**Product**
A small two-legged walking robot, legs only, with six servo-driven joints.

**Who needs it and why**
A firm rents class sets to schools and robot clubs. Pupils program a walk, run it and enter contests. The robots fall over daily, get grabbed while moving, and go out again the next morning.

**Goals**
- Walk forwards and backwards, turn and squat on flat indoor floors. Forward rolls if they can be had.
- Step length of at least 70 mm.
- A 20-minute session on one charge.
- One switch on the robot stops all drive.
- A fall from standing must not break the electronics.
- Any servo can be changed in 15 minutes with hand tools.

**Limits**
- Stands in a storage bay 180 mm wide, 150 mm deep and 320 mm high.
- At most 1.2 kg, ready to walk.
- Every joint survives a jammed servo at full stall.

**Must work with**
- The firm's stock servos: standard size, 6 V, 1.47 N m stall, 375 degrees/s, 180 degrees of travel, 25-tooth spline, ears with four holes on 49 x 10 mm.
- Its 7.4 V, 1,200 mAh lithium packs and their chargers.
- Its 5 V Bluetooth serial modules and plug-in motion memory cards.
- Pupils plug things in: a wrong plug must not destroy anything.

**Volume and cost**
- 600 a year.
- Middle of the market: bought by the class set, so cost matters, but repairs cost the firm more than a slightly dearer robot.

**Maker**
A small educational-robot company with an assembly bench, and the usual subcontractors for machining, moulding, casting, printing, sheet metal, turned parts and circuit boards, plus catalogue suppliers.

The designer's answer:

**Getting the weight over one foot**

Six servos make three joints a leg. If all three pitch fore and aft, the weight stays on the midline, so each sole has to reach past the midline and the two catch each other. One joint must roll, and I put it at the ankle. For the other two, hip and ankle pitch would give a step but no squat. Hip and knee pitch give both: turned equally and oppositely, they keep the shin upright and the sole flat. Nothing turns about the vertical, so the robot steers by sliding its soles in opposite directions.

The ankles are 69 mm apart and I put the centre of mass about 100 mm above them. A 12 degree roll moves it 21 mm outward, to about 13 mm inboard of the standing ankle. The sole's inner edge is 22.5 mm inboard, which leaves about 10 mm. The other foot starts the roll by pushing down on its outer edge.

Step length is twice the thigh times the sine of its swing. At 25 degrees a 98 mm thigh gives 83 mm. A 77 mm thigh gives 65 mm and misses the 70. A 120 mm thigh takes the standing knee to about 0.56 N m.

That knee sets the limit. The servo has no continuous rating, so I allow a third of stall, 0.5 N m. At 25 degrees about 0.82 kg hangs 55 to 60 mm from the standing knee: 0.44 to 0.48 N m. At 35 degrees it passes 0.5 N m, and the weight also passes the toe, so that stride is held on both feet only. The other joints have more room:

- Squat at 55 degrees: about 0.23 N m a knee.
- Standing hip: under 0.2 N m.
- Pushing ankle: 0.44 N m even if all 10.4 N stood on the sole's outer edge, 42.5 mm from the axis.

With the rear leg standing, the weight lies about 46 mm ahead of its ankle. The toe reaches 57 mm. The sole is 65 x 130 mm.

**One joint, six times**

I could hang each limb on the servo horn alone. Then the 6 mm output shaft takes the tilt at every step, up to 10.4 N x 46 mm = 0.48 N m at the ankle. Instead a U-shaped fork straddles the servo. One arm is screwed to the horn; the other runs on a 3 x 8 x 4 mm flanged bearing in line with the shaft. The arms share the tilt over some 54 mm. With the weight itself, the front one at the ankle sees about 14 N. The bearing slides in its 8.03 mm seat, so the horn alone locates the fork and tolerances don't bend the arms.

The servo is bolted by its ears into a bent cradle, whose far wall carries the bearing's screw. The same cradle serves all six joints, left and right. Two long forks bolted web to web make the thigh. Each is 49 mm from axis to web, which clears the cradle's farthest corner at 41 mm. The ankle's fork is only 28 mm. It stops at 39 degrees outward, where the walk needs 12, and saves 21 mm of height.

All brackets are 5052-H32 aluminium, which bends tightly, with a yield of about 190 MPa. The cradles and the tray's plates are 1.5 mm sheet; I haven't worked out the cradles at stall yet. The soles are 2 mm, to sink their screw heads. So is the single strap that joins shin and knee. A stalled knee bends it with 1.47 N m: 88 MPa in the plain 25 mm strap and 112 MPa across its two spare holes. In 1.5 mm those holes would see 200 MPa, so the strap is 2 mm.

The forks are 2 mm as well. A stalled servo twists their webs at about 45 MPa of shear in solid sheet. The holes leave as little as 12 of the 25 mm: 45 x 25/12 = 94 MPa, against some 110 at yield. In 1.5 mm they would see 167 MPa.

At 3,600 cradles a year and fewer of every other bracket, I choose laser and press brake over stamping dies. That asks for bend reliefs, and for holes close to a bend to be drilled afterwards. Bearing seats are reamed in line after bending. A shared ring of holes on a 17 mm circle joins forks, cradles and straps.

**A tray between two rims**

The pelvis plate sits on the two hip cradles. At each side stands a plate with a round rim of 40 mm radius, 43 mm above the pelvis plate at the top. The tallest servo plug reaches 30 mm, so in a fall forwards or backwards the rims meet the floor before the board does. The regulator lies flat on the pelvis plate, in a notch of the plate that carries the controller.

The pack and a 9 V battery lean against the side plates on nylon seats, which keep them off nuts, screw ends and sheet edges. The seats are sintered: two small shapes at 600 a year don't earn a mould.

**Power and leads**

Six servos take 4.8 A at rated torque and 12 A stalled. A 3 A regulator couldn't feed them all at rated torque, and 7.4 V straight from the pack is above the servos' 6 V. I use a 6 V regulator for 10 A, 15 A peak. Each leg has a resettable 3 A fuse. The 9 V battery feeds the logic, so a dip on the servo rail doesn't reset it. The stop is a push button with a red 16 mm cap, at the open front of the tray; a 4 mm slide knob would be hard to hit on a moving robot. The cap stands higher than the terminals beside it, and the wires pass on either side. Pushed in, it latches and cuts the logic and, through a MOSFET, all six drives.

The pack has an XT30 plug, and the servo rail a red plug that won't mate with it. A servo plug put on backwards still has plus in the middle.

At full travel a knee lead needs 325 mm and an ankle lead 445, so I order servos with unspliced leads of 400 and 500 mm, and 300 at the hips. Each class set also contains clipped 200 mm extension leads, which make 500 mm of a stock servo's 300, and XT30 adapters for the chargers. The knee and ankle leads run behind the thigh in a spiral wrap. Each wrap is tied to the tray, so a swinging leg doesn't pull at the plugs.

**Putting it together**

Servos are centred first. Each leg is built up from the sole: ankle servo, shin, thigh. The right leg is hung first. It then blocks the left hip's bearing screw, as the two heads face each other 6.2 mm apart. So those screws have hexagon heads for a spanner, and the left leg gets its bearing before it is hung and its servo after. The side plates, seats, regulator, controller, batteries and leads follow. There are no dowels; the neutral positions are trimmed in the controller.

**Against the brief**

- Step of 70 mm: met, 83 mm.
- Walking and squatting: the squat is met on paper, with 0.23 of 0.5 N m a knee. Walking, forwards or backwards, isn't proven: the standing knee takes up to 0.48 N m, and the 0.5 is my assumption, so servo heating is to be tested. If the knee overheats, the step must shorten. There is no margin for payload; 50 g on the tray would pass the limit.
- Turning: to be tested; it depends on the floor's grip.
- Forward rolls: missed. The pack stands 5 mm above the rim, and wires loop higher still.
- Twenty minutes: to be tested. With all six servos at rated torque the pack lasts about 16 minutes; walking takes less.
- Stop switch: met, with one push. There are no brakes, so the legs sag.
- Falls: missed. The board is inside the rims; the edges of both batteries, the wire loops and, by about 3 mm, the front of the stop button's cap are not. To be tested once the rims reach past them.
- Servo change in 15 minutes: to be tested. Changing a battery means cutting its cable ties.
- Storage bay: met, 154 x 130 mm over the soles and about 275 mm high over the wire loops.
- 1.2 kg: met, 1.06 kg.
- Stall: missed in part. The strap and the forks hold on paper, with 94 of some 110 MPa at the forks' holes; they are to be tested at stall. The cradles and the plastic horns must be worked out for 1.47 N m before release. But one jammed servo draws about 2 A, which its leg's 3 A fuse lets through, so it heats up until someone switches off.
- Wrong plugs: missed in part. The pack's XT30 can't go on the servo rail, and a servo plug may be turned round. But the pack's balance plug, at 2.5 mm pitch, fits the servo pins, which the frame in point 4 must prevent. Nothing keys the plug-in modules, or stops a servo plug from going on one pin off.
- Stock parts: servos and modules fit. At knees and ankles a stock servo takes an extension lead. Packs need an XT30 plug, and their chargers the adapter.
- Cost: not costed; parts and assembly are to be priced at 600 a year before release.

The model that follows lacks these changes, and all of them hold up its release:

1. Raise the rims and extend them to the front and rear, past both batteries, the wire loops and the stop button's cap, for falls and rolls: a crushed lithium pack can burn. The bay has 45 mm of height to spare.
2. Work out the total weight and the standing knee again with all these changes; the limit leaves 140 g, and the step has 13 mm to give.
3. Give each servo a cut-out that opens when 2 A outlasts a start; test how soon.
4. Work out a frame that lets plugs and modules onto the right pins only.

design.py (build123d, millimetres) builds the pieces and their assembly, and ends with product, the parts list, where each made piece names the folder of its shop programs. Its other words: bodies: what moves as one, the first standing still; joins: how the copies of a body hold; joints: a tree, each at 0 in the pose drawn; cables: drawn only; order: each copy with the way it comes from, and how far; show: about six seconds of the product at work; yearly: how many are made in a year; spec: the ratings, loads, sizes and flows of such a product; drives: what moves each axis; balances: it walks, flies, swims or balances. Part 1 of 2:

FILE: design.py
"""Toes point to -y; its left leg is at +x."""

from collections import defaultdict
from functools import cache
from math import cos, degrees, radians, sin

from build123d import *


# ---- Pose
STRIDE = 35  # each thigh from the vertical, the left one forward
PITCH = 6  # the tray leans forward

# ---- Sheet, and the hole ring that all brackets share
T = 1.5
BEND_R = 1.5  # inside, the least that 5052 takes
STRAP_W = 25
CORNER_R = 2
RING_R, RING_BORE = 8.5, 8
FORK_HOLE, SMALL_HOLE, M3_HOLE, M4_HOLE = 2.4, 2.7, 3.2, 4.3  # fine clearance for screws of 2.2, 2.5, 3 and 4
RING_DIAGONAL = RING_R * cos(radians(45))
CROSS = [(RING_R, 0), (0, RING_R), (-RING_R, 0), (0, -RING_R)]
DIAGONALS = [(i * RING_DIAGONAL, j * RING_DIAGONAL) for i in (1, -1) for j in (1, -1)]

# ---- Standard-size servo: shaft along y, y = 0 in the middle of the U bracket that straddles it
STALL_TORQUE, SERVO_SPEED = 1.47, 375  # N m and degrees a second, at 6 V
RATED_TORQUE = 0.5  # the maker gives none: a third of stall
SERVO_L, SERVO_W = 40.5, 19.8
SHAFT_OFFSET = 10  # from the middle of the case
SERVO_BOTTOM, SERVO_STEP, SERVO_TOP, BOSS_TOP = -19, 16, 18, 20
SERVO_SEAMS = (-14, 5)
SERVO_STEP_X, BOSS_D, LID_BEVEL = 23, 14, 2
EAR_Y, EAR_T, EAR_L = 8, 2.5, 55
EAR_PITCH = (49, 10)
GROMMET_Y, GROMMET_L = -15, 2.5
SHAFT_D, SHAFT_ROOT, SHAFT_TOP = 6, 10, 24
SPLINE_D, SPLINE_ROOT_D, SPLINE_TEETH, SPLINE_L = 5.9, 5.4, 25, 3  # 25T servo spline
HORN_D, HORN_T, HORN_HUB_D, HORN_FLOOR, HORN_PILOT = 23, 2.5, 10, 1.5, 1.6

# ---- Idler: flanged bearing F693ZZ on a spring washer, its flange outside and clear of the arm
BEARING_BORE, BEARING_D, BEARING_W, FLANGE_D, FLANGE_T = 3, 8, 4, 9.5, 0.9
INNER_RING_D = 4.6
SEAT_D = BEARING_D + 0.03  # reamed, for a sliding fit: the horn locates the fork, and the bearing floats in its arm
FORK_GAP = 1.4  # between the arm and the cradle's wall
WASHER_D, WASHER_T, WASHER_SPLIT = 6.2, 0.8, 0.4  # DIN 127 B, pressed flat

# ---- U brackets: axis along y, web at +z
FORK_T, FORK_BEND_R = 2, 2  # a stalled servo twists the web
U_SPAN = 58
U_IN = U_SPAN / 2 - FORK_T
LONG_U, SHORT_U = 49, 28  # from the axis to the back of the web
ARM_PITCH, ARM_FIRST, SIDE_HOLE_X = 12, 18.5, 6
WEB_HOLE_Y, WEB_SIDE_Y, WEB_HOLE_D = 17, 18, 6
SHORT_ARM_HOLES = [(0, 15.5), (0, 22), (SIDE_HOLE_X, 18), (-SIDE_HOLE_X, 18)]

# ---- Cradle: origin in the middle of the servo's length, on the level of its shaft; base at -z
HEAD_ROOM = 2.5  # for screw heads between base and servo
AXIS_H = SERVO_W / 2 + HEAD_ROOM + T
WALL_Y = FORK_GAP - U_IN
IDLER_Y = WALL_Y - WASHER_T - BEARING_W  # under the idler screw's head
WALL_L, WALL_TOP = 45, 11.5
BASE_L, BASE_WING_Y = 57, -17.5
BASE_LIP_Y = 11.5
TAB_X, TAB_TOP, RELIEF_W = 20.75, 10.5, 1.5
BASE_BOLT_Y = (-0.5, -10.5)
BASE_RING_Y = -1  # two rings side by side, a third toward the wall
BASE_BOLTS = [(i * EAR_PITCH[0] / 2, y) for i in (1, -1) for y in BASE_BOLT_Y]
EAR_BOLTS = [(i * EAR_PITCH[0] / 2, j * EAR_PITCH[1] / 2) for i in (1, -1) for j in (1, -1)]

# ---- L bracket: ring centres from the back of the other leg
L_T, L_BEND_R = 2, 2
L_LONG, L_SHORT, L_SPARE = 25, AXIS_H + L_T, 8

# ---- Sole: origin on top, under the middle of the cradle
SOLE_W, SOLE_T, SOLE_R = 65, 2, 12
TOE_Y, HEEL_Y = -57, 73
SOLE_HOLE_D, SOLE_HOLE_X, SOLE_HOLE_Y = 16, 13, (-38, 29, 55)
SOLE_BOLT_D, SINK_D = 3.6, 6.4  # takes an ISO 7046 M3 head below the face

# ---- Skeleton
LEG_X = 35.5
THIGH = 2 * LONG_U
KNEE_TO_FORK = SHAFT_OFFSET + RING_R + L_LONG
SHIN = KNEE_TO_FORK + SHORT_U
ANKLE_Z = SOLE_T + AXIS_H
KNEE_Z = ANKLE_Z + SHIN
HIP_Z = KNEE_Z + THIGH * cos(radians(STRIDE))

# ---- Tray: origin on top of the pelvis plate, in its middle
PELVIS_W, PELVIS_D, CABLE_HOLE_D = 97, 73, 16
TRAY_RING_X = LEG_X + BASE_RING_Y - RING_R
SIDE_X = TRAY_RING_X + L_LONG
SIDE_R, SIDE_ARC_DROP, SIDE_DROP = 40, 13, 20  # the arc's centre and the lower edge, below the ring
MOUNT_W, MOUNT_D, MOUNT_R = 63, 72, 5
NOTCH_W, NOTCH_Y = 24, -20  # in the mounting plate, round the regulator
MOUNT_BOLTS = [(i * TRAY_RING_X, j * RING_R) for i in (1, -1) for j in (1, -1)]
STANDOFF_H, STANDOFF_AF = 6, 4.7
STANDOFF_TAPPED, STANDOFF_STUD = 4.5, 4
STANDOFFS = [(i * 27, j * 31.5) for i in (1, -1) for j in (1, -1)]

# ---- Controller: origin under its middle
BOARD_W, BOARD_D, BOARD_T, BOARD_R = 66, 70, 1.6, 1.5
PIN_PITCH, PIN_W, PIN_HOLE, PIN_TAIL, PIN_H, HEADER_H = 2.54, 0.64, 1, 3, 8.5, 2.5  # 0.1 inch headers
GRIP = 0.04
HEADER_X, HEADER_REAR_Y = 26.5, 17
HEADER_Y = [HEADER_REAR_Y - k * 5 * PIN_PITCH for k in range(4)]
PLUG_L, PLUG_W, PLUG_H = 7.8, 2.5, 14
TERMINAL_W, TERMINAL_D, TERMINAL_H, TERMINAL_PITCH, LEG_D, LEG_HOLE = 10.4, 7.6, 10, 5, 1, 1.3
WIRE_ENTRY_Z = 3
GREEN_AT, RED_AT, SWITCH_AT = (-13.5, -28.5), (14.5, -28.5), (0.5, -26)
SWITCH_W, SWITCH_L, SWITCH_H, SWITCH_PITCH, SWITCH_THROW = 7, 13, 8.5, 4.7, 2.2  # the stop button, drawn latched in, which is off; USB is at the rear edge
STEM_DEPTH, STEM_L, CAP_D, CAP_H = 4, 5, 16, 5  # the cap fits between the terminals
RADIO_SOCKET_AT, RADIO_PINS, RADIO_SOCKET_H = (-16.5, 10), 6, 8.5
CARRIER_W, CARRIER_L, CARRIER_T, CARRIER_AT = 31, 42, 1.2, (13, -4)  # its middle, from its pins
RADIO_W, RADIO_L, RADIO_T, RADIO_AT = 20, 33, 2.5, (17, -4.5)
MEMORY_SOCKET_AT, MEMORY_PINS, MEMORY_SOCKET_H = (16.5, 25), 4, 5

# ---- Supply. Each battery leans on a seat against its side plate
LEAN = 14
PACK_T, PACK_L, PACK_H, PACK_R, PACK_PROUD, PACK_Y, PACK_TIP = 12, 66, 31, 3, 5, -1, 7
CELL_T, CELL_L, CELL_H, CELL_R, CELL_PROUD, CELL_Y = 17.5, 45, 26.5, 3, 3, -8.5  # 9 V block, IEC 6HR61
WEDGE_T, LEDGE_L, LEDGE_T, PACK_SEAT_L, CELL_SEAT_L, SEAT_LIP, SEAT_PLAY = 1.2, 10, 2, 44, 28, 0.6, 0.3  # the seats
SNAP_PITCH, SNAP_D, SNAP_H, CLIP_T = 12.7, 6, 3.5, 2.5
REGULATOR_W, REGULATOR_L, REGULATOR_T, REGULATOR_Y, REGULATOR_TIE_X = 22, 45, 9, 5, 4  # flat on the pelvis plate, under the controller
TIE_W, TIE_T, TIE_HEAD, TIE_STANDOFF = 2, 0.8, 3.6, 2.3
TIE_BITE = 0.1  # into the soft wrap
POWER_PLUG_W, POWER_PLUG_T, POWER_PLUG_L = 7, 4, 24
PACK_PLUG_W, PACK_PLUG_T, PACK_PLUG_L = 10.2, 5.2, 20.5  # XT30, mated

# ---- Harness. Each leg's bundle ends in a spiral wrap, which is tied to the tray's rear edge
LEAD_D, POWER_D, WRAP_D = 1.25, 2, 6.5
SPIRAL_T, SPIRAL_PITCH, SPIRAL_GAP = 1, 9, 0.8
SPIRAL_D = WRAP_D + 2 * SPIRAL_T
SPIRAL_TURNS, SPIRAL_BEND_R, SPIRAL_TIE_AT = {1: 4, -1: 7}, {1: 120, -1: 65}, {1: 13, -1: 33}  # left and right
SPIRAL_FACING = {1: 90, -1: 0}  # the left one bends forward, the right one outward
ANCHOR_Y = (PELVIS_D + SPIRAL_D) / 2
ANCHOR_HOLE_X, ANCHOR_HOLE_Y = (SPIRAL_D + TIE_T) / 2, 33

# ---- Fasteners: head diameter and height; across flats and height
# Nuts and horn screws go on with medium thread-locker
PAN_HEAD = {2.2: (4.2, 1.8), 2.5: (5, 2.1), 3: (5.6, 2.4), 4: (8, 3.1)}
NUT = {2.5: (5, 2), 3: (5.5, 2.4), 4: (7, 3.2)}
HEX_HEAD_H = 2  # ISO 4017 M3
PLAIN_WASHER_D, PLAIN_WASHER_T = 7, 0.5  # ISO 7089 M3, over the cradle's M4 holes
SUNK_HEAD_D, SUNK_HEAD_H, SUNK_L = 5.5, 1.65, 8
SUNK_CONE_D = 3 + 2 * SUNK_HEAD_H
RING_SCREW_L = 6  # M2.5, through two brackets and a nut
MOUNT_Z = L_T + NUT[2.5][1]
BOARD_Z = MOUNT_Z + T + STANDOFF_H


# ================================================================ Hole patterns: (u, v, diameter)
def sized(points, d, u=0, v=0):
    return [(u + a, v + b, d) for a, b in points]


def ring(u=0, v=0, bore=RING_BORE, cross=SMALL_HOLE, diagonal=M3_HOLE):
    return [(u, v, bore), *sized(CROSS, cross, u, v), *sized(DIAGONALS, diagonal, u, v)]


def both_ways(holes):
    return [(u, j * v, d) for j in (1, -1) for u, v, d in holes]


def pin_row(count, pitch=PIN_PITCH):
    return [(k - (count - 1) / 2) * pitch for k in range(count)]


WEB_SIDES = sized([(SIDE_HOLE_X, WEB_SIDE_Y), (-SIDE_HOLE_X, WEB_SIDE_Y)], SMALL_HOLE)
LONG_WEB = ring() + both_ways([(0, WEB_HOLE_Y, WEB_HOLE_D), *WEB_SIDES])
SHORT_WEB = ring() + both_ways([(0, WEB_HOLE_Y, M3_HOLE), *WEB_SIDES])
FORK_RING = ring(bore=SEAT_D, cross=FORK_HOLE)
LONG_ARM = FORK_RING + [(0, ARM_FIRST + (k + 0.5) * ARM_PITCH, RING_BORE) for k in range(2)]
LONG_ARM += [(i * SIDE_HOLE_X, ARM_FIRST + k * ARM_PITCH, SMALL_HOLE) for k in range(3) for i in (1, -1)]
SHORT_ARM = FORK_RING + sized(SHORT_ARM_HOLES, SMALL_HOLE)
L_LONG_LEG = ring(L_LONG) + both_ways([(L_SPARE, SIDE_HOLE_X, SMALL_HOLE)])
L_SHORT_LEG, SIDE_HOLES = ring(0, L_SHORT, diagonal=SMALL_HOLE), ring(diagonal=SMALL_HOLE)
# Where the wall's two rings meet, their holes run together as one slot
WALL_SLOT_L = 2 * (SHAFT_OFFSET - RING_R) + SMALL_HOLE
CRADLE_WALL = [h for i in (1, -1) for h in ring(i * SHAFT_OFFSET, 0, M3_HOLE) if abs(h[0]) > WALL_SLOT_L / 2]
BASE_RINGS = [(RING_R, BASE_RING_Y), (-RING_R, BASE_RING_Y), (0, BASE_RING_Y - RING_R)]
CRADLE_BASE = sized(BASE_RINGS, RING_BORE) + sized(BASE_BOLTS, M4_HOLE)
CRADLE_BASE += sized(sorted({(u + a, v + b) for u, v in BASE_RINGS for a, b in CROSS}), SMALL_HOLE)
SOLE_HOLES = [(i * SOLE_HOLE_X, y, SOLE_HOLE_D) for y in SOLE_HOLE_Y for i in (1, -1)]
TIE_HOLES = [(i * REGULATOR_TIE_X, REGULATOR_Y + j * (REGULATOR_L + TIE_T) / 2) for i in (1, -1) for j in (1, -1)]
PELVIS_HOLES = [(0, 0, CABLE_HOLE_D), *sized(TIE_HOLES + [(i * ANCHOR_HOLE_X, ANCHOR_HOLE_Y) for i in (1, -1)], SMALL_HOLE)]
PELVIS_HOLES += [h for i in (1, -1) for h in ring(i * TRAY_RING_X) + [(i * (LEG_X + y), x, M4_HOLE) for x, y in BASE_BOLTS]]
MOUNT_HOLES = sized(STANDOFFS, M3_HOLE) + sized(MOUNT_BOLTS, SMALL_HOLE) + [(i * (TRAY_RING_X - RING_R), 0, M3_HOLE) for i in (1, -1)]
HEADER_PINS = [(x, y) for y in pin_row(4) for x in pin_row(3)]
TERMINAL_LEGS = [(x, 0) for x in pin_row(2, TERMINAL_PITCH)]
SWITCH_LEGS = [(0, y) for y in pin_row(3, SWITCH_PITCH)]
RADIO_ROW, MEMORY_ROW = [(0, y) for y in pin_row(RADIO_PINS)], [(0, y) for y in pin_row(MEMORY_PINS)]
BOARD_HOLES = sized(STANDOFFS, M3_HOLE) + [h for i in (1, -1) for y in HEADER_Y for h in sized(HEADER_PINS, PIN_HOLE, i * HEADER_X, y)]
BOARD_HOLES += sized(TERMINAL_LEGS, LEG_HOLE, *GREEN_AT) + sized(TERMINAL_LEGS, LEG_HOLE, *RED_AT) + sized(SWITCH_LEGS, LEG_HOLE, *SWITCH_AT)
BOARD_HOLES += sized(RADIO_ROW, PIN_HOLE, *RADIO_SOCKET_AT) + sized(MEMORY_ROW, PIN_HOLE, *MEMORY_SOCKET_AT)

ON_FLOOR = (Align.CENTER, Align.CENTER, Align.MIN)
HANGING = (Align.CENTER, Align.CENTER, Align.MAX)


# ================================================================ Sketches that several pieces use
def circles(holes, plane=Plane.XY):
    with BuildSketch(plane) as sketch:
        for u, v, d in holes:
            with Locations((u, v)):
                Circle(d / 2)
    return sketch.sketch


def squares(points, side, plane=Plane.XY):
    with BuildSketch(plane) as sketch:
        with Locations(*points):
            Rectangle(side, side)
    return sketch.sketch


def flange(plane, back, under, way, top, t=T, r=BEND_R):
    """Section of a bend with its upright: outside faces at u = back and v = under; the flat leaves toward way."""
    with BuildSketch(plane) as sketch:
        with Locations((back + way * (r + t), under + r + t)):
            Circle(r + t)
            Circle(r, mode=Mode.SUBTRACT)
            Rectangle(2 * t + r, 2 * t + r, align=(Align.MAX if way > 0 else Align.MIN, Align.MAX), mode=Mode.INTERSECT)
        with Locations((back + way * t / 2, under + r + t)):
            Rectangle(t, top - under - r - t, align=(Align.CENTER, Align.MIN))
    return sketch.sketch


def across_shaft(y):
    """A plane square to the servo's shaft, facing +y."""
    return Plane((0, y, 0), x_dir=(1, 0, 0), z_dir=(0, 1, 0))


def spline(y, tight=0):
    with BuildSketch(across_shaft(y)) as sketch:
        step = 180 / SPLINE_TEETH
        Polygon(*[Vector(((SPLINE_ROOT_D if k % 2 else SPLINE_D) - tight) / 2, 0).rotate(Axis.Z, k * step) for k in range(2 * SPLINE_TEETH)], align=None)
    return sketch.sketch


def cross_recess(head_d, z):
    with BuildSketch(Plane.XY.offset(z)) as sketch:
        Rectangle(0.5 * head_d, 0.13 * head_d)
        Rectangle(0.13 * head_d, 0.5 * head_d)
    return sketch.sketch


# ================================================================ Made pieces
def u_bracket(reach, arm_holes, web_holes):
    with BuildPart() as bracket:
        with BuildSketch(Plane.YZ):
            with Locations((0, reach)):
                Rectangle(U_SPAN, reach + STRAP_W, align=(Align.CENTER, Align.MAX))
            fillet(vertices().group_by(Axis.Y)[-1], FORK_BEND_R + FORK_T)
        extrude(amount=STRAP_W / 2, both=True)
        with BuildSketch(Plane.YZ):
            with Locations((0, reach - FORK_T)):
                Rectangle(2 * U_IN, reach + STRAP_W, align=(Align.CENTER, Align.MAX))
            fillet(vertices().group_by(Axis.Y)[-1], FORK_BEND_R)
        extrude(amount=STRAP_W, both=True, mode=Mode.SUBTRACT)
        with BuildSketch(Plane.XZ):  # round ends
            Circle(STRAP_W / 2)
            Rectangle(STRAP_W, reach, align=(Align.CENTER, Align.MIN))
        extrude(amount=U_SPAN, both=True, mode=Mode.INTERSECT)
        extrude(circles(arm_holes, Plane.XZ), U_SPAN, both=True, mode=Mode.SUBTRACT)
        extrude(circles(web_holes, Plane.XY.offset(reach)), -FORK_T, mode=Mode.SUBTRACT)
    return bracket.part


@cache
def make_long_u():
    return u_bracket(LONG_U, LONG_ARM, LONG_WEB)


@cache
def make_short_u():
    return u_bracket(SHORT_U, SHORT_ARM, SHORT_WEB)


@cache
def make_cradle():
    wall_bend, tab_bend = WALL_Y + T + BEND_R, EAR_Y - T - BEND_R
    lip_x = TAB_X - RELIEF_W
    with BuildPart() as cradle:
        with BuildSketch(Plane.XY.offset(-AXIS_H)):  # base
            with Locations((0, BASE_WING_Y)):
                Rectangle(BASE_L, tab_bend - BASE_WING_Y, align=(Align.CENTER, Align.MIN))
            with Locations((0, wall_bend)):
                Rectangle(WALL_L, BASE_WING_Y - wall_bend, align=(Align.CENTER, Align.MIN))
            with Locations((0, tab_bend)):
                Rectangle(2 * lip_x, BASE_LIP_Y - tab_bend, align=(Align.CENTER, Align.MIN))
            fillet([v for v in vertices() if abs(v.Y - BASE_WING_Y) < 0.01 or abs(v.Y - BASE_LIP_Y) < 0.01], CORNER_R)
            with Locations(*[(i * (TAB_X - RELIEF_W / 2), tab_bend) for i in (1, -1)]):  # bend reliefs
                SlotOverall(2 * RELIEF_W, RELIEF_W, rotation=90, mode=Mode.SUBTRACT)
        extrude(amount=T)
        extrude(flange(Plane.YZ.offset(-WALL_L / 2), WALL_Y, -AXIS_H, 1, WALL_TOP), WALL_L, dir=(1, 0, 0))
        for x in (TAB_X, -BASE_L / 2):
            extrude(flange(Plane.YZ.offset(x), EAR_Y, -AXIS_H, -1, TAB_TOP), BASE_L / 2 - TAB_X, dir=(1, 0, 0))
        fillet([e for row in edges().filter_by(Axis.Y).group_by(Axis.Z)[-2:] for e in row], CORNER_R)
        extrude(circles(CRADLE_BASE, Plane.XY.offset(-AXIS_H)), T, mode=Mode.SUBTRACT)
        extrude(circles(CRADLE_WALL, Plane.XZ.offset(-WALL_Y)), -T, mode=Mode.SUBTRACT)
        with BuildSketch(Plane.XZ.offset(-WALL_Y)):
            SlotOverall(WALL_SLOT_L, SMALL_HOLE)
        extrude(amount=-T, mode=Mode.SUBTRACT)
        extrude(circles(sized(EAR_BOLTS, M4_HOLE), Plane.XZ.offset(-EAR_Y)), T, mode=Mode.SUBTRACT)
    return cradle.part


@cache
def make_l_bracket():
    """Origin on the outer corner; the long leg runs along +x, the short one up."""
    with BuildPart() as bracket:
        with BuildSketch():
            with Locations((L_LONG, 0)):
                Circle(STRAP_W / 2)
                Rectangle(L_LONG - L_T - L_BEND_R, STRAP_W, align=(Align.MAX, Align.CENTER))
        extrude(amount=L_T)
        extrude(flange(Plane.XZ, 0, 0, 1, L_SHORT, L_T, L_BEND_R), STRAP_W / 2, both=True)
        with BuildSketch(Plane.YZ):
            with Locations((0, L_SHORT)):
                Circle(STRAP_W / 2)
                Rectangle(STRAP_W, STRAP_W, align=(Align.CENTER, Align.MAX), mode=Mode.SUBTRACT)
        extrude(amount=L_T)
        extrude(circles(L_LONG_LEG), L_T, mode=Mode.SUBTRACT)
        extrude(circles(L_SHORT_LEG, Plane.YZ), L_T, mode=Mode.SUBTRACT)
    return bracket.part


@cache
def make_sole():
    with BuildPart() as sole:
        with BuildSketch():
            with Locations((0, (TOE_Y + HEEL_Y) / 2)):
                RectangleRounded(SOLE_W, HEEL_Y - TOE_Y, SOLE_R)
        extrude(amount=-SOLE_T)
        extrude(circles(SOLE_HOLES), -SOLE_T, mode=Mode.SUBTRACT)
        with Locations(*[Location((x, y, -SOLE_T), (180, 0, 0)) for x, y in BASE_BOLTS]):
            CounterSinkHole(SOLE_BOLT_D / 2, SINK_D / 2, counter_sink_angle=90)
    return sole.part


def flat_plate(width, depth, corner, holes, thickness=T):
    with BuildPart() as plate:
        with BuildSketch():
            RectangleRounded(width, depth, corner)
        extrude(amount=thickness)
        extrude(circles(holes), thickness, mode=Mode.SUBTRACT)
    return plate.part


@cache
def make_pelvis_plate():
    return flat_plate(PELVIS_W, PELVIS_D, CORNER_R, PELVIS_HOLES)


@cache
def make_mounting_plate():
    with BuildPart() as plate:
        add(flat_plate(MOUNT_W, MOUNT_D, MOUNT_R, MOUNT_HOLES))
        with Locations((0, NOTCH_Y, 0)):
            Box(NOTCH_W, MOUNT_D, T, align=(Align.CENTER, Align.MIN, Align.MIN), mode=Mode.SUBTRACT)
        fillet([e for e in edges().filter_by(Axis.Z) if abs(abs(e.center().X) - NOTCH_W / 2) < 0.01], CORNER_R)
    return plate.part


@cache
def make_controller():
    return flat_plate(BOARD_W, BOARD_D, BOARD_R, BOARD_HOLES, BOARD_T)


@cache
def make_side_plate():
    """Origin in the hole ring."""
    with BuildPart() as plate:
        with BuildSketch():
            with Locations((0, -SIDE_ARC_DROP)):
                Circle(SIDE_R)
                Rectangle(2 * SIDE_R, SIDE_R, align=(Align.CENTER, Align.MAX), mode=Mode.SUBTRACT)
                Rectangle(2 * SIDE_R, SIDE_DROP - SIDE_ARC_DROP, align=(Align.CENTER, Align.MAX))
            fillet(vertices().group_by(Axis.Y)[0], CORNER_R / 2)
        extrude(amount=T)
        extrude(circles(SIDE_HOLES), T, mode=Mode.SUBTRACT)
    return plate.part


def rim_height(tip):
    """The side plate's rim over its ring, along a battery that is tipped by so many degrees."""
    return SIDE_R - SIDE_ARC_DROP * cos(radians(tip))


def on_wedge(tip, inboard, up):
    """A point measured from the top of a seat's sloping face. Origin in the side plate's ring, on its inner face; +x is outboard."""
    return Vector(0, rim_height(tip)) + Vector(-WEDGE_T - inboard, up).rotate(Axis.Z, -LEAN)


def battery_seat(length, drop, tip):
    """A wedge with a ledge. It covers the side plate's nuts and screw ends, hangs by a peg in the hole ring, and is tied in with its battery."""
    upright = Plane.YZ.rotated((tip, 0, 0))
    foot = -RING_BORE / 2 - 1
    with BuildPart() as seat:
        with BuildSketch(Plane.XZ):
            Polygon((0, foot), (0, on_wedge(tip, 0, SEAT_LIP).Y), on_wedge(tip, 0, SEAT_LIP), on_wedge(tip, 0, -drop), on_wedge(tip, LEDGE_L, -drop), on_wedge(tip, LEDGE_L, -drop - LEDGE_T), (-L_T - LEDGE_T, foot), align=None)
            fillet(vertices().sort_by_distance(on_wedge(tip, 0, -drop))[0], min(PACK_R, CELL_R))
        extrude(amount=length / 2, both=True)
        with BuildSketch(upright):  # follows the side plate's rim, and keeps its edge off the battery
            with Locations((0, -SIDE_ARC_DROP)):
                Circle(SIDE_R + SEAT_LIP)
        extrude(amount=-SIDE_R, mode=Mode.INTERSECT)
        with BuildSketch(upright):  # room for the L bracket
            Circle(STRAP_W / 2 + SEAT_PLAY)
            Rectangle(STRAP_W + 2 * SEAT_PLAY, L_SHORT, align=(Align.CENTER, Align.MAX))
        extrude(amount=-L_T, mode=Mode.SUBTRACT)
        extrude(circles(sized(DIAGONALS, NUT[2.5][0] / cos(radians(30)) + 2 * SEAT_PLAY), upright), -L_T - NUT[2.5][1] - SEAT_PLAY, mode=Mode.SUBTRACT)
        extrude(circles(sized(DIAGONALS, M3_HOLE), upright), T - RING_SCREW_L - SEAT_PLAY, mode=Mode.SUBTRACT)
        with BuildSketch(upright.offset(-L_T)):  # peg
            Circle(RING_BORE / 2 - SEAT_PLAY / 2)
        extrude(amount=L_T + T / 2)
        chamfer(edges().group_by(Axis.X)[-1], 0.4)
        with BuildSketch(Plane.YZ):  # slots for the ties
            with Locations(*[(j * RING_R * cos(radians(tip)), on_wedge(tip, 0, -drop).Y + LEDGE_L / 3) for j in (1, -1)]):
                Rectangle(TIE_W + 1, SIDE_R, align=(Align.CENTER, Align.MAX))
        extrude(amount=-SIDE_R, mode=Mode.SUBTRACT)
    return seat.part


@cache
def make_pack_seat():
    return battery_seat(PACK_SEAT_L, PACK_H - PACK_PROUD, PACK_TIP)


@cache
def make_battery_seat():
    return battery_seat(CELL_SEAT_L, CELL_H - CELL_PROUD, 0)


# ================================================================ Bought pieces: drive
@cache
def make_servo():
    """Case of three parts: lid, body and gear cover with its ears. Origin on the shaft."""
    middle = (SHAFT_OFFSET, 0)
    with BuildPart() as case:
        with BuildSketch(across_shaft(SERVO_BOTTOM)):
            with Locations(middle):
                RectangleRounded(SERVO_L, SERVO_W, LID_BEVEL + 0.2)
        extrude(amount=SERVO_STEP - SERVO_BOTTOM)
        chamfer(edges().group_by(Axis.Y)[0], LID_BEVEL)
        with BuildSketch(across_shaft(SERVO_STEP)):  # step over the gears, round at the output wheel
            Circle(SERVO_W / 2 - 0.4)
            Rectangle(SERVO_STEP_X, SERVO_W - 0.8, align=(Align.MIN, Align.CENTER))
        extrude(amount=SERVO_TOP - SERVO_STEP)
        with BuildSketch(across_shaft(SERVO_TOP)):  # boss of the output bearing
            Circle(BOSS_D / 2)
        extrude(amount=BOSS_TOP - SERVO_TOP, taper=10)
        with BuildSketch(across_shaft(SERVO_TOP)):  # raised field over the gear pins
            with Locations(((BOSS_D / 2 + SERVO_STEP_X) / 2, 0)):
                RectangleRounded(SERVO_STEP_X - BOSS_D / 2 - 2, SERVO_W - 3, 1)
        extrude(amount=0.4)
        with BuildSketch(across_shaft(EAR_Y)):  # ears with open holes
            with Locations(middle):
                RectangleRounded(EAR_L, SERVO_W - 1.4, 1.5)
            with Locations(*[(SHAFT_OFFSET + x, z) for x, z in EAR_BOLTS]):
                Circle(M4_HOLE / 2, mode=Mode.SUBTRACT)
            with Locations(*[(SHAFT_OFFSET + x * EAR_L / EAR_PITCH[0], z) for x, z in EAR_BOLTS]):
                Rectangle(M4_HOLE, 2, mode=Mode.SUBTRACT)
        extrude(amount=EAR_T)
        with BuildSketch():  # a rib on each ear
            with Locations((SHAFT_OFFSET, EAR_Y + EAR_T)):
                Trapezoid(EAR_L - 1, 2, 17, align=(Align.CENTER, Align.MIN))
        extrude(amount=0.7, both=True)
        for y in SERVO_SEAMS:
            with BuildSketch(across_shaft(y)):
                with Locations(middle):
                    Rectangle(SERVO_L + 1, SERVO_W + 1)
                    RectangleRounded(SERVO_L - 0.5, SERVO_W - 0.5, LID_BEVEL, mode=Mode.SUBTRACT)
            extrude(amount=0.3, mode=Mode.SUBTRACT)
        with BuildSketch(across_shaft(SERVO_BOTTOM)):  # the four sunk case screws
            with Locations(middle), GridLocations(SERVO_L - 9, SERVO_W - 9, 2, 2):
                Circle(1.9)
                Circle(1.5, mode=Mode.SUBTRACT)
                Rectangle(1.8, 0.5)
                Rectangle(0.5, 1.8)
        extrude(amount=0.8, mode=Mode.SUBTRACT)
        with Locations((SHAFT_OFFSET - SERVO_L / 2, GROMMET_Y, 0)):
            Box(2 * GROMMET_L, 3.5, 6.5)
        extrude(circles([(0, 0, SHAFT_D + 0.1)], across_shaft(SHAFT_ROOT)), BOSS_TOP - SHAFT_ROOT, mode=Mode.SUBTRACT)
    return case.part


@cache
def make_servo_shaft():
    with BuildPart() as shaft:
        extrude(circles([(0, 0, SHAFT_D)], across_shaft(SHAFT_ROOT)), SHAFT_TOP - SPLINE_L - SHAFT_ROOT)
        extrude(spline(SHAFT_TOP), SPLINE_L, dir=(0, -1, 0))
        extrude(circles([(0, 0, 3)], across_shaft(SHAFT_TOP)), -6, mode=Mode.SUBTRACT)
    return shaft.part


@cache
def make_horn():
    with BuildPart() as horn:
        extrude(circles([(0, 0, HORN_D)], across_shaft(U_IN)), -HORN_T)
        extrude(circles([(0, 0, HORN_HUB_D)], across_shaft(U_IN)), SHAFT_TOP - SPLINE_L - U_IN)
        fillet(edges().group_by(Axis.Y)[0] + edges().group_by(Axis.Y)[-1], 0.6)
        extrude(spline(SHAFT_TOP, GRIP), SPLINE_L, dir=(0, -1, 0), mode=Mode.SUBTRACT)
        extrude(circles([(0, 0, 6.4)], across_shaft(SHAFT_TOP + HORN_FLOOR)), HORN_T, mode=Mode.SUBTRACT)
        extrude(circles([(0, 0, M3_HOLE), *sized(CROSS, HORN_PILOT)], across_shaft(U_IN)), SHAFT_TOP - U_IN, mode=Mode.SUBTRACT)
    return horn.part


@cache
def make_bearing_outer():
    """Outer ring with its shields; the flange stands on z = 0."""
    with BuildPart() as outer:
        Cylinder(BEARING_D / 2, BEARING_W, align=ON_FLOOR)
        chamfer(edges().group_by(Axis.Z)[-1], 0.3)
        Cylinder(FLANGE_D / 2, FLANGE_T, align=ON_FLOOR)
        Hole(INNER_RING_D / 2 + 0.05)
        with Locations((0, 0, 0), (0, 0, BEARING_W)):
            Cylinder(BEARING_D / 2 - 0.6, 0.6, mode=Mode.SUBTRACT)
    return outer.part


@cache
def make_bearing_inner():
    with BuildPart() as inner:
        Cylinder(INNER_RING_D / 2, BEARING_W, align=ON_FLOOR)
        Hole(BEARING_BORE / 2)
    return inner.part


@cache
def make_lock_washer():
    with BuildPart() as washer:
        Cylinder(WASHER_D / 2, WASHER_T, align=ON_FLOOR)
        Hole(M3_HOLE / 2)
        Box(WASHER_D, WASHER_SPLIT, WASHER_T, align=(Align.MIN, Align.CENTER, Align.MIN), mode=Mode.SUBTRACT)
    return washer.part


# ================================================================ Bought pieces: fasteners
@cache
def make_pan_screw(d, length, point=0):
    head_d, head_h = PAN_HEAD[d]
    tip = (0.1 * d, point) if point else (0.38 * d, 0.12 * d)
    with BuildPart() as screw:
        with BuildSketch(Plane.XZ):
            with BuildLine():
                Polyline((0.29 * head_d, head_h), (0, head_h), (0, -length), (tip[0], -length), (d / 2, tip[1] - length), (d / 2, 0), (head_d / 2, 0), (head_d / 2, 0.42 * head_h))
                RadiusArc((0.29 * head_d, head_h), (head_d / 2, 0.42 * head_h), 0.36 * head_d)
            make_face()
        revolve(axis=Axis.Z)
        extrude(cross_recess(head_d, head_h), -0.6 * head_h, mode=Mode.SUBTRACT)
    return screw.part


@cache
def make_sole_screw():
    with BuildPart() as screw:
        Cone(1.5, SUNK_CONE_D / 2, SUNK_HEAD_H, align=HANGING)
        Cylinder(SUNK_HEAD_D / 2, SUNK_HEAD_H, align=HANGING, mode=Mode.INTERSECT)
        Cylinder(1.5, SUNK_L, align=HANGING)
        chamfer(edges().group_by(Axis.Z)[0], 0.3)
        extrude(cross_recess(SUNK_HEAD_D, 0), -1.2, mode=Mode.SUBTRACT)
    return screw.part


@cache
def make_nut(d):
    flats, height = NUT[d]
    with BuildPart() as nut:
        Cylinder(0.6 * flats, height, align=ON_FLOOR)
        chamfer(edges().filter_by(GeomType.CIRCLE), 0.09 * flats)
        with BuildSketch():
            RegularPolygon(flats / 2, 6, major_radius=False)
            Circle(d / 2, mode=Mode.SUBTRACT)
        extrude(amount=height, mode=Mode.INTERSECT)
    return nut.part


@cache
def make_hex_screw(d, length):
    with BuildPart() as screw:
        Cylinder(0.6 * NUT[d][0], HEX_HEAD_H, align=ON_FLOOR)
        chamfer(edges().filter_by(GeomType.CIRCLE), 0.09 * NUT[d][0])
        with BuildSketch():
            RegularPolygon(NUT[d][0] / 2, 6, major_radius=False)
        extrude(amount=HEX_HEAD_H, mode=Mode.INTERSECT)
        Cylinder(d / 2, length, align=HANGING)
        chamfer(edges().group_by(Axis.Z)[0], 0.12 * d)
    return screw.part


@cache
def make_plain_washer():
    with BuildPart() as washer:
        Cylinder(PLAIN_WASHER_D / 2, PLAIN_WASHER_T, align=ON_FLOOR)
        Hole(M3_HOLE / 2)
    return washer.part


@cache
def make_standoff():
    with BuildPart() as standoff:
        with BuildSketch():
            RegularPolygon(STANDOFF_AF / 2, 6, major_radius=False)
        extrude(amount=STANDOFF_H)
        Cylinder(1.5, STANDOFF_STUD, align=HANGING)
        with Locations((0, 0, STANDOFF_H)):
            Hole(1.5, STANDOFF_TAPPED)
    return standoff.part


# ================================================================ Bought pieces on the controller: z = 0 is the board's top
@cache
def make_servo_header():
    with BuildPart() as header:
        Box(3 * PIN_PITCH, 4 * PIN_PITCH, HEADER_H, align=ON_FLOOR)
        extrude(squares(HEADER_PINS, PIN_W, Plane.XY.offset(-PIN_TAIL)), PIN_TAIL + PIN_H)
    return header.part


@cache
def make_servo_plug():
    """JR plug, three poles at 2.54. The header doesn't key it. Turned round, plus is still the middle pole, and the channel's resistor guards the output."""
    with BuildPart() as plug:
        Box(PLUG_L, PLUG_W, PLUG_H, align=ON_FLOOR)
        chamfer(edges().filter_by(Axis.Z).group_by(Axis.Y)[0], 0.5)
        extrude(squares([(x, 0) for x in pin_row(3)], PIN_W - GRIP), PIN_H - HEADER_H + 1, mode=Mode.SUBTRACT)
    return plug.part


@cache
def make_terminal():
    with BuildPart() as block:
        with BuildSketch(Plane.YZ):
            half = TERMINAL_D / 2
            Polygon((-half, 0), (half, 0), (half, 0.7 * TERMINAL_H), (half - 1, TERMINAL_H), (1.5 - half, TERMINAL_H), (-half, 0.55 * TERMINAL_H), align=None)
        extrude(amount=TERMINAL_W / 2, both=True)
        extrude(squares([(x, WIRE_ENTRY_Z) for x, _ in TERMINAL_LEGS], 3.4, Plane.XZ), TERMINAL_D, mode=Mode.SUBTRACT)
        extrude(circles(sized(TERMINAL_LEGS, 3.6, 0, 0.2), Plane.XY.offset(TERMINAL_H)), -2, mode=Mode.SUBTRACT)
        with Locations(*[(x, 0.2, TERMINAL_H - 2) for x, _ in TERMINAL_LEGS]):  # screw slots
            Box(0.6, 3, 1.2, mode=Mode.SUBTRACT)
        extrude(circles(sized(TERMINAL_LEGS, LEG_D)), -PIN_TAIL)
    return block.part


@cache
def make_switch():
    with BuildPart() as switch:
        Box(SWITCH_W, SWITCH_L, SWITCH_H, align=ON_FLOOR)
        fillet(edges().filter_by(Axis.X).group_by(Axis.Z)[-1], 0.6)
        with Locations((0, 0, SWITCH_H)):
            Box(4.1, 4.1, STEM_DEPTH, align=HANGING, mode=Mode.SUBTRACT)
        extrude(circles(sized(SWITCH_LEGS, LEG_D)), -PIN_TAIL)
    return switch.part


@cache
def make_switch_knob():
    with BuildPart() as knob:
        Box(4, 4, STEM_L, align=ON_FLOOR)
        with Locations((0, 0, STEM_L)):
            Cylinder(CAP_D / 2, CAP_H, align=ON_FLOOR)
        fillet(edges().group_by(Axis.Z)[-1], 0.8)
    return knob.part


def pin_socket(row, height):
    with BuildPart() as socket:
        Box(PIN_PITCH, len(row) * PIN_PITCH, height, align=ON_FLOOR)
        extrude(squares(row, PIN_W), -PIN_TAIL)
        extrude(squares(row, PIN_W - GRIP, Plane.XY.offset(1)), height, mode=Mode.SUBTRACT)
    return socket.part


@cache
def make_radio_socket():
    return pin_socket(RADIO_ROW, RADIO_SOCKET_H)


@cache
def make_memory_socket():
    return pin_socket(MEMORY_ROW, MEMORY_SOCKET_H)


@cache
def make_radio_carrier():
    """Origin on top of its socket."""
    with BuildPart() as carrier:
        with BuildSketch(Plane.XY.offset(HEADER_H)):
            with Locations(CARRIER_AT):
                RectangleRounded(CARRIER_W, CARRIER_L, 1)
        extrude(amount=CARRIER_T)
        Box(PIN_PITCH, RADIO_PINS * PIN_PITCH, HEADER_H, align=ON_FLOOR)
        extrude(squares(RADIO_ROW, PIN_W, Plane.XY.offset(HEADER_H - PIN_H)), PIN_H + CARRIER_T)
        with Locations((3, -15, HEADER_H + CARRIER_T)), GridLocations(4, 2, 2, 6):  # chip parts beside the module
            Box(2, 1.2, 0.6, align=ON_FLOOR)
    return carrier.part


@cache
def make_radio():
    with BuildPart() as radio:
        Box(RADIO_W, RADIO_L, RADIO_T, align=ON_FLOOR)
        chamfer(edges().group_by(Axis.Z)[-1], 0.4)
    return radio.part


@cache
def make_radio_strip():
    with BuildPart() as strip:
        Box(CARRIER_W - 1, PIN_PITCH, 3.5, align=ON_FLOOR)
        extrude(squares([(x, 0) for x in pin_row(11)], 1, Plane.XY.offset(1)), 3, mode=Mode.SUBTRACT)
    return strip.part


@cache
def make_memory_card():
    """Stands on edge; origin on top of its socket."""
    with BuildPart() as card:
        Box(PIN_PITCH, MEMORY_PINS * PIN_PITCH, HEADER_H, align=ON_FLOOR)
        extrude(squares(MEMORY_ROW, PIN_W), 1.5 - MEMORY_SOCKET_H)
        with Locations((PIN_PITCH / 2, 0, 0)):
            Box(1.6, 12, 8, align=ON_FLOOR)
        with Locations((-0.3, 0, HEADER_H + 1)):
            Box(1.8, 5, 4, align=ON_FLOOR)
    return card.part


# ================================================================ Bought pieces: supply
def cell_body(thickness, length, height, corner, edge):
    with BuildPart() as cell:
        with BuildSketch(Plane.XZ):
            RectangleRounded(thickness, height, corner)
        extrude(amount=length / 2, both=True)
        fillet(edges().group_by(Axis.Y)[0] + edges().group_by(Axis.Y)[-1], edge)
    return cell.part


@cache
def make_pack():
    with BuildPart() as pouch:
        add(cell_body(PACK_T, PACK_L, PACK_H, PACK_R, 2))
        extrude(circles(both_ways([(0, PACK_H / 2 + 1.2, 4)]), Plane.XZ), PACK_L, both=True, mode=Mode.SUBTRACT)  # the sleeve sinks in between the two cells
    return pouch.part


@cache
def make_regulator():
    return cell_body(REGULATOR_W, REGULATOR_L, REGULATOR_T, 1.5, 1)


@cache
def make_battery():
    with BuildPart() as battery:
        add(cell_body(CELL_T, CELL_L, CELL_H, CELL_R, 1.5))
        with BuildSketch(across_shaft(-CELL_L / 2)):  # sunk foot
            RectangleRounded(CELL_T - 6, CELL_H - 6, CELL_R)
        extrude(amount=0.5, mode=Mode.SUBTRACT)
        extrude(circles(both_ways([(0, SNAP_PITCH / 2, SNAP_D)]), across_shaft(CELL_L / 2)), SNAP_H)
    return battery.part


@cache
def make_battery_clip():
    with BuildPart() as clip:
        with BuildSketch(across_shaft(CELL_L / 2 + 0.5)):
            SlotOverall(CELL_H - 1, CELL_H - 1 - SNAP_PITCH, rotation=90)
        extrude(amount=SNAP_H + CLIP_T - 0.5)
        extrude(circles(both_ways([(0, SNAP_PITCH / 2, SNAP_D - GRIP)]), across_shaft(CELL_L / 2)), SNAP_H, mode=Mode.SUBTRACT)
    return clip.part


@cache
def make_power_plug():
    """Two 2 mm bullet contacts in a polarised housing, 15 A."""
    # Plug and receptacle pull apart by hand, and are drawn mated as one piece
    with BuildPart() as plug:
        Box(POWER_PLUG_W, POWER_PLUG_T, 0.65 * POWER_PLUG_L, align=HANGING)
        Box(POWER_PLUG_W - 1.5, POWER_PLUG_T - 1, POWER_PLUG_L, align=HANGING)
        chamfer(edges().filter_by(Axis.Z), 0.4)
    return plug.part


@cache
def make_pack_plug():
    """XT30, 15 A: it doesn't mate with the red plug, so the pack can't be put on the servo rail."""
    # Drawn mated as one piece
    with BuildPart() as plug:
        Box(PACK_PLUG_W, PACK_PLUG_T, PACK_PLUG_L, align=HANGING)
        chamfer(edges().filter_by(Axis.Z).group_by(Axis.X)[0], 1.5)
        with Locations((0, 0, -PACK_PLUG_L / 2)), GridLocations(0, PACK_PLUG_T, 1, 2):  # the seam between the halves
            Box(PACK_PLUG_W, 0.6, 0.4, mode=Mode.SUBTRACT)
    return plug.part


@cache
def make_balance_plug():
    """JST XH, three poles."""
    with BuildPart() as plug:
        Box(10, 4, 8, align=HANGING)
        with Locations((0, 2, 0)), GridLocations(6, 0, 2, 1):
            Box(1, 1.6, 6, align=HANGING)
        extrude(squares([(x, 0) for x in pin_row(3, 2.5)], 1.2, Plane.XY.offset(-8)), 3, mode=Mode.SUBTRACT)
    return plug.part


def along_wrap(s, run):
    """A frame on a wrap's centre line, which rises along z and bends toward -x."""
    radius = SPIRAL_BEND_R[s]
    return Pos(-radius, 0, 0) * Rot(0, -degrees(run / radius), 0) * Pos(radius, 0, 0)


@cache
def make_spiral_wrap(s):
    with BuildPart() as wrap:
        for angle in range(0, 360 * SPIRAL_TURNS[s] + 1, 30):
            with BuildSketch(Plane(along_wrap(s, SPIRAL_PITCH * angle / 360) * Rot(0, 0, angle) * Rot(90, 0, 0))):
                with Locations(((SPIRAL_D - SPIRAL_T) / 2, 0)):
                    Rectangle(SPIRAL_T, SPIRAL_PITCH - SPIRAL_GAP)
        loft()
    return wrap.part


@cache
def make_wrap_tie():
    with BuildPart() as tie:
        Cylinder(SPIRAL_D / 2 + TIE_T, TIE_W)
        with Locations((0, SPIRAL_D / 2, 0)):
            Box(TIE_HEAD, 0.8 * TIE_HEAD, TIE_HEAD, align=(Align.CENTER, Align.MIN, Align.CENTER))
        Hole(SPIRAL_D / 2 - TIE_BITE)
    return tie.part


@cache
def make_standoff_tie():
    """Round the left wrap and the standoff ahead of it. Origin in the wrap."""
    with BuildPart() as tie:
        with BuildSketch():
            Circle(SPIRAL_D / 2 - TIE_BITE)
            with Locations((0, STANDOFFS[0][1] - ANCHOR_Y)):
                Circle(STANDOFF_AF / 2 / cos(radians(30)))
            make_hull()
            inside = face()
            offset(amount=TIE_T)
            add(inside, mode=Mode.SUBTRACT)
        extrude(amount=TIE_W / 2, both=True)
        with Locations((0, SPIRAL_D / 2, 0)):
            Box(TIE_HEAD, 0.8 * TIE_HEAD, TIE_HEAD, align=(Align.CENTER, Align.MIN, Align.CENTER))
    return tie.part


@cache
def make_edge_tie():
    """Round the right wrap, down through two holes and closed under the pelvis plate. Origin in the wrap, level with the plate's top."""
    hole_y = ANCHOR_HOLE_Y - ANCHOR_Y
    with BuildPart() as tie:
        with BuildSketch():
            for radius, mode in ((SPIRAL_D / 2 + TIE_T, Mode.ADD), (SPIRAL_D / 2 - TIE_BITE, Mode.SUBTRACT)):
                Circle(radius, mode=mode)
                Rectangle(2 * radius, TIE_W / 2 - hole_y, align=(Align.CENTER, Align.MAX), mode=mode)
        extrude(amount=TIE_W)
        with Locations((0, hole_y, 0)):
            Box(SPIRAL_D + 2 * TIE_T, TIE_W, T + TIE_T, align=HANGING)
            Box(SPIRAL_D, TIE_W, T, align=HANGING, mode=Mode.SUBTRACT)
        with Locations((0, hole_y, -T)):
            Box(TIE_HEAD, TIE_HEAD, 0.8 * TIE_HEAD, align=HANGING)
    return tie.part


def battery_tie(thickness, height, corner, proud, tip, hole_z):
    """Two ties joined into one loop: through the side plate, its L bracket and the seat, up the outside and round the battery."""
    box = [on_wedge(tip, *p) for p in ((0, proud), (thickness, proud), (thickness, proud - height), (0, proud - height))]
    low, out = hole_z + TIE_T / 2, T + TIE_STANDOFF
    with BuildPart() as tie:
        with BuildSketch(Plane.XZ) as loop:
            Polygon((-2 * T, low), (out, low), (out, rim_height(tip) - 6), *box, align=None)
            fillet([v for v in vertices() if any((Vector(v) - p).length < 0.01 for p in box[1:3])], corner)
            fillet([v for v in vertices() if (Vector(v) - box[0]).length < 0.01 or v.X > T], 1.5)
            inside = face()
            offset(amount=TIE_T)
            add(inside, mode=Mode.SUBTRACT)
        extrude(amount=TIE_W / 2, both=True)
        with Locations((out, 0, low + 2)):
            Box(0.8 * TIE_HEAD, TIE_HEAD, TIE_HEAD, align=(Align.MIN, Align.CENTER, Align.CENTER))
        head = box[1] + Vector(0, -corner - 1).rotate(Axis.Z, -LEAN)
        with Locations(Location((head.X, 0, head.Y), (0, LEAN, 0))):
            Box(0.8 * TIE_HEAD, TIE_HEAD, TIE_HEAD, align=(Align.MAX, Align.CENTER, Align.CENTER))
            with Locations((-TIE_HEAD / 2, 0, 0)):  # cut-off tail
                Box(TIE_T, TIE_W, 1.2 * TIE_HEAD, align=ON_FLOOR)
    return tie.part


@cache
def make_pack_tie(way):
    return battery_tie(PACK_T, PACK_H, PACK_R, PACK_PROUD, PACK_TIP, -way * RING_R * sin(radians(PACK_TIP)))


@cache
def make_battery_tie():
    return battery_tie(CELL_T, CELL_H, CELL_R, CELL_PROUD, 0, 0)


@cache
def make_regulator_tie():
    """Lengthwise round the regulator and the pelvis plate. Origin on top of the plate."""
    with BuildPart() as tie:
        with BuildSketch(Plane.YZ):
            with Locations((0, (REGULATOR_T - T) / 2)):
                RectangleRounded(REGULATOR_L + 2 * TIE_T, T + REGULATOR_T + 2 * TIE_T, 1.5)
                RectangleRounded(REGULATOR_L, T + REGULATOR_T, 1.5 - TIE_T, mode=Mode.SUBTRACT)
        extrude(amount=TIE_W / 2, both=True)
        with Locations((0, REGULATOR_L / 2 - TIE_HEAD, -T)):
            Box(TIE_HEAD, TIE_HEAD, 0.8 * TIE_HEAD, align=HANGING)
    return tie.part


# ================================================================ Where every copy goes, and in what order
X, Y, Z = Vector(1, 0, 0), Vector(0, 1, 0), Vector(0, 0, 1)
SIDES = {1: "left", -1: "right"}
places, bodies = defaultdict(list), {"pelvis": []}
joins, joints, drives, cables = [], [], [], []

hips = Pos(0, 0, HIP_Z) * Rot(PITCH, 0, 0)
tray = hips * Pos(0, -SHAFT_OFFSET, AXIS_H + T)
board_top = tray * Pos(0, 0, BOARD_Z + BOARD_T)
thighs = {s: Pos(s * LEG_X, 0, HIP_Z) * Rot(-s * STRIDE, 0, 0) for s in SIDES}
shins = {s: Pos(s * LEG_X, -s * THIGH * sin(radians(STRIDE)), KNEE_Z) for s in SIDES}
feet = {s: shins[s] * Pos(s * BASE_RING_Y, 0, -SHIN) for s in SIDES}


def frame(at, z, x=None):
    return Location(Plane(at, x_dir=x or (Y if abs(z.X) > 0.9 else X), z_dir=z))


def point(place, at=(0, 0, 0)):
    return [round(v, 3) for v in (place * Pos(*at)).position]


def way(place, direction):
    return [round(v, 5) for v in (place * Pos(*direction)).position - place.position]


def copy_of(piece, body, place):
    places[piece].append(place)
    name = f"{piece}-{len(places[piece])}"
    bodies.setdefault(body, []).append(name)
    return name


def put(names, place, *moves):
    """A step of the order: the moves lead from the copies' place outward."""
    names = [names] if isinstance(names, str) else list(names)
    if len(moves) == 1:
        return {"put": names, "from": way(place, moves[0].normalized()), "travel": moves[0].length}
    return {"put": names, "path": [way(place, move) for move in moves]} if moves else {"put": names}


def group(name, steps, place, *moves):
    return [{"group": name, "steps": steps}, put("@" + name, place, *moves)]


def screws(piece, body, place, spots, head_way):
    return [copy_of(piece, body, place * frame(at, head_way)) for at in spots]


def nuts(piece, body, place, spots, head_way, grip, corners=None):
    return [copy_of(piece, body, place * frame(Vector(at) - head_way * grip, -head_way, corners)) for at in spots]


def bolted(screw, nut, body, place, spots, head_way, grip):
    """Screws with their heads at spots, then their nuts."""
    return [put(screws(screw, body, place, spots, head_way), place, head_way * 60), put(nuts(nut, body, place, spots, head_way, grip), place, head_way * -60)]

def fit_servo(body, driven, axis, fork, hand, *way_out):
    """A servo with its horn into the cradle; hand says to which side of the shaft the case lies. Shaft and horn are clocked to the fork."""
    unit = [copy_of("Servo", body, axis * Rot(0, 90 - 90 * hand, 0)), copy_of("Servo shaft", driven, fork)]
    horn = copy_of("Horn", driven, fork)
    joins.append([horn, unit[1], "press"])  # pushed on by hand: the spline takes the torque, the horn screw holds it on
    steps = group(unit[0] + " with horn", [put(unit, axis), put(horn, axis, Y * 20)], axis, *(way_out or [Z * 40]))
    for x, z in sorted(EAR_BOLTS, key=lambda bolt: bolt[1]):  # next to the base first; flat pliers hold the knee's lowest rear nut from inboard
        spot, clear = [(hand * SHAFT_OFFSET + x, EAR_Y + EAR_T, z)], X * x if way_out else Z * 40
        steps.append(put(nuts("Nut M4", body, axis, spot, Y, EAR_T + T, Z), axis, Y * -1, clear))
        steps.append(put(screws("Screw M4x8", body, axis, spot, Y), axis, Y * 9, clear))
    return unit, steps


def fit_idler(body, driven, axis, hand, screw="Screw M3x10"):
    """Bearing and spring washer are strung on their screw, and go in with it through the arm's seat and the cradle's wall. A thin spanner holds the nut."""
    head, place = [(0, IDLER_Y, 0)], axis * frame((0, IDLER_Y, 0), Y)
    rings = [copy_of("Bearing outer", driven, place), copy_of("Bearing inner", body, place)]
    strung = [put(screws(screw, body, axis, head, -Y), axis), put(rings, axis, Y * 15), put(copy_of("Lock washer", body, place * Pos(0, 0, BEARING_W)), axis, Y * 15)]
    return [put(nuts("Nut M3", body, axis, head, -Y, BEARING_W + WASHER_T + T), axis, X * -40 * hand), *group(rings[0] + " on its screw", strung, axis, Y * -40)]


def fix_horn(driven, fork):
    """The horn's centre screw, through the arm's middle hole, and four screws from the arm into the horn."""
    return [put(screws("Horn screw", driven, fork, [(0, SHAFT_TOP + HORN_FLOOR, 0)], Y), fork, Y * 40),
            put(screws("Fork screw", driven, fork, [(x, U_SPAN / 2, z) for x, z in CROSS], Y), fork, Y * 40)]


def hang_cradle(s):
    """Bolts a hip cradle under the pelvis plate, and its L bracket on top. Two ring screws are long: locked by their first nuts, they are studs for the mounting plate."""
    ring_spots = [(s * (TRAY_RING_X + x), y, -2 * T) for x, y in CROSS]
    steps = [put(copy_of("L bracket", "pelvis", tray * frame((s * SIDE_X, 0, 0), Z, X * -s)), tray, Z * 30),
             put(screws("Screw M2.5x8", "pelvis", tray, ring_spots[0::2], -Z) + screws("Screw M2.5x12", "pelvis", tray, ring_spots[1::2], -Z), tray, Z * -20),
             put(nuts("Nut M2.5", "pelvis", tray, ring_spots, -Z, 2 * T + L_T), tray, Z * 30)]
    for end in (1, -1):
        spots = [(s * (LEG_X + y), x, 0) for x, y in BASE_BOLTS if x * end > 0]
        steps += [put(nuts("Nut M4", "pelvis", tray, spots, Z, 2 * T, X), tray, Y * 30 * end), put(screws("Screw M4x8", "pelvis", tray, spots, Z), tray, Z * 40)]
    return steps


def add_joint(name, on, moves, axis, direction, travel, drawn, unit):
    joints.append({"name": name, "type": "hinge", "on": on, "moves": moves, "at": point(axis), "axis": list(direction), "range": [a - drawn for a in travel]})
    drives.append({"joint": name, "by": unit, "rated": RATED_TORQUE, "peak": STALL_TORQUE, "speed": SERVO_SPEED, "brake": False})


def build_leg(s):
    """One leg with its hip servo. Joint frames: y along the servo's shaft, z away from the cradle's base."""
    side = SIDES[s]
    thigh, shin, foot = (f"{side} {link}" for link in ("thigh", "shin", "foot"))
    hip = hips * frame((s * LEG_X, 0, 0), -Z, Y * s)
    knee = shins[s] * frame((0, 0, 0), -Y, Z * -s)
    ankle = feet[s]
    hip_fork = thighs[s] * frame((0, 0, 0), -Z, Y * s)
    knee_fork = thighs[s] * frame((0, 0, -THIGH), Z, Y * -s)

    under_ankle = ankle * Pos(s * SHAFT_OFFSET, 0, 0)
    sunk = [(x, y, -ANKLE_Z + (SINK_D - SUNK_CONE_D) / 2) for x, y in BASE_BOLTS]
    steps = [put(copy_of("Sole", foot, under_ankle * Pos(0, 0, -AXIS_H)), ankle), put(copy_of("Cradle", foot, under_ankle), ankle, Z * 30)]
    grip = T - AXIS_H - sunk[0][2]
    steps += [put(screws("Sole screw", foot, under_ankle, sunk, -Z), ankle, Z * -60), put(nuts("Washer M3", foot, under_ankle, sunk, -Z, grip), ankle, Z * 60),
              put(nuts("Nut M3", foot, under_ankle, sunk, -Z, grip + PLAIN_WASHER_T), ankle, Z * 60)]
    ankle_servo, fitting = fit_servo(foot, shin, ankle, ankle, s)
    steps += fitting

    behind_knee = knee * Pos(s * SHAFT_OFFSET, 0, 0)
    upright = [put(copy_of("Short U", shin, ankle), ankle), put(copy_of("L bracket", shin, ankle * frame((0, L_SHORT, SHORT_U), -Y, Z)), ankle, Z * 30)]
    upright += bolted("Screw M2.5x8", "Nut M2.5", shin, ankle, [(x, y, SHORT_U + L_T) for x, y in CROSS], Z, FORK_T + L_T)
    upright.append(put(copy_of("Cradle", shin, behind_knee), knee, Z * 40))
    upright += bolted("Screw M2.5x6", "Nut M2.5", shin, behind_knee, [(s * RING_R + x, BASE_RING_Y + y, T - AXIS_H) for x, y in CROSS], Z, T + L_T)
    knee_servo, fitting = fit_servo(shin, thigh, knee, knee_fork, s)
    steps += group(side + " shin", upright + fitting, ankle, Z * 40) + fit_idler(foot, shin, ankle, s) + fix_horn(shin, ankle)

    pair = [put(copy_of("Long U", thigh, hip_fork), hip_fork), put(copy_of("Long U", thigh, knee_fork), hip_fork, Z * 20)]
    pair += bolted("Screw M2.5x8", "Nut M2.5", thigh, hip_fork, [(x, y, LONG_U - FORK_T) for x, y in CROSS], -Z, 2 * FORK_T)
    steps += group(side + " thigh", pair, knee_fork, Z * 70) + fit_idler(shin, thigh, knee, s) + fix_horn(thigh, knee_fork)

    cradle = copy_of("Cradle", "pelvis", hip * Pos(-s * SHAFT_OFFSET, 0, 0))
    idler = fit_idler("pelvis", thigh, hip, -s, "Hip idler screw")  # the two heads face each other, so they are hexagons that a spanner reaches
    if s < 0:
        hip_servo, fitting = fit_servo("pelvis", thigh, hip, hip_fork, -s)
        steps = [put(cradle, hip, Z * 40), *hang_cradle(s), *fitting, *group(side + " leg", steps, hip_fork, Z * 70), *idler]
    else:  # the first leg would be in the way, so the second gets its idler before it is hung, and its servo after
        hip_servo, fitting = fit_servo("pelvis", thigh, hip, hip_fork, -s, Z * (TAB_TOP + SERVO_W / 2 + 0.1), X * 70 * s)
        steps += [put(cradle, hip_fork, Z * -70), *idler]
        steps = [*group(side + " leg", steps, hip, Z * 40), *hang_cradle(s), *fitting]

    # Each servo turns 90 both ways from the straight leg. The controller stops it sooner where the thigh's web would meet
    # the side plate (forward) and the ankle fork its cradle (outward).
    add_joint(side + " hip", "pelvis", thigh, hip, X, (-86, 90), -s * STRIDE - PITCH, hip_servo)
    add_joint(side + " knee", thigh, shin, knee, X, (-90, 90), s * STRIDE, knee_servo)
    add_joint(side + " ankle", shin, foot, ankle, Y * s, (-39, 90), 0, ankle_servo)
    return steps + fix_horn(thigh, hip_fork)
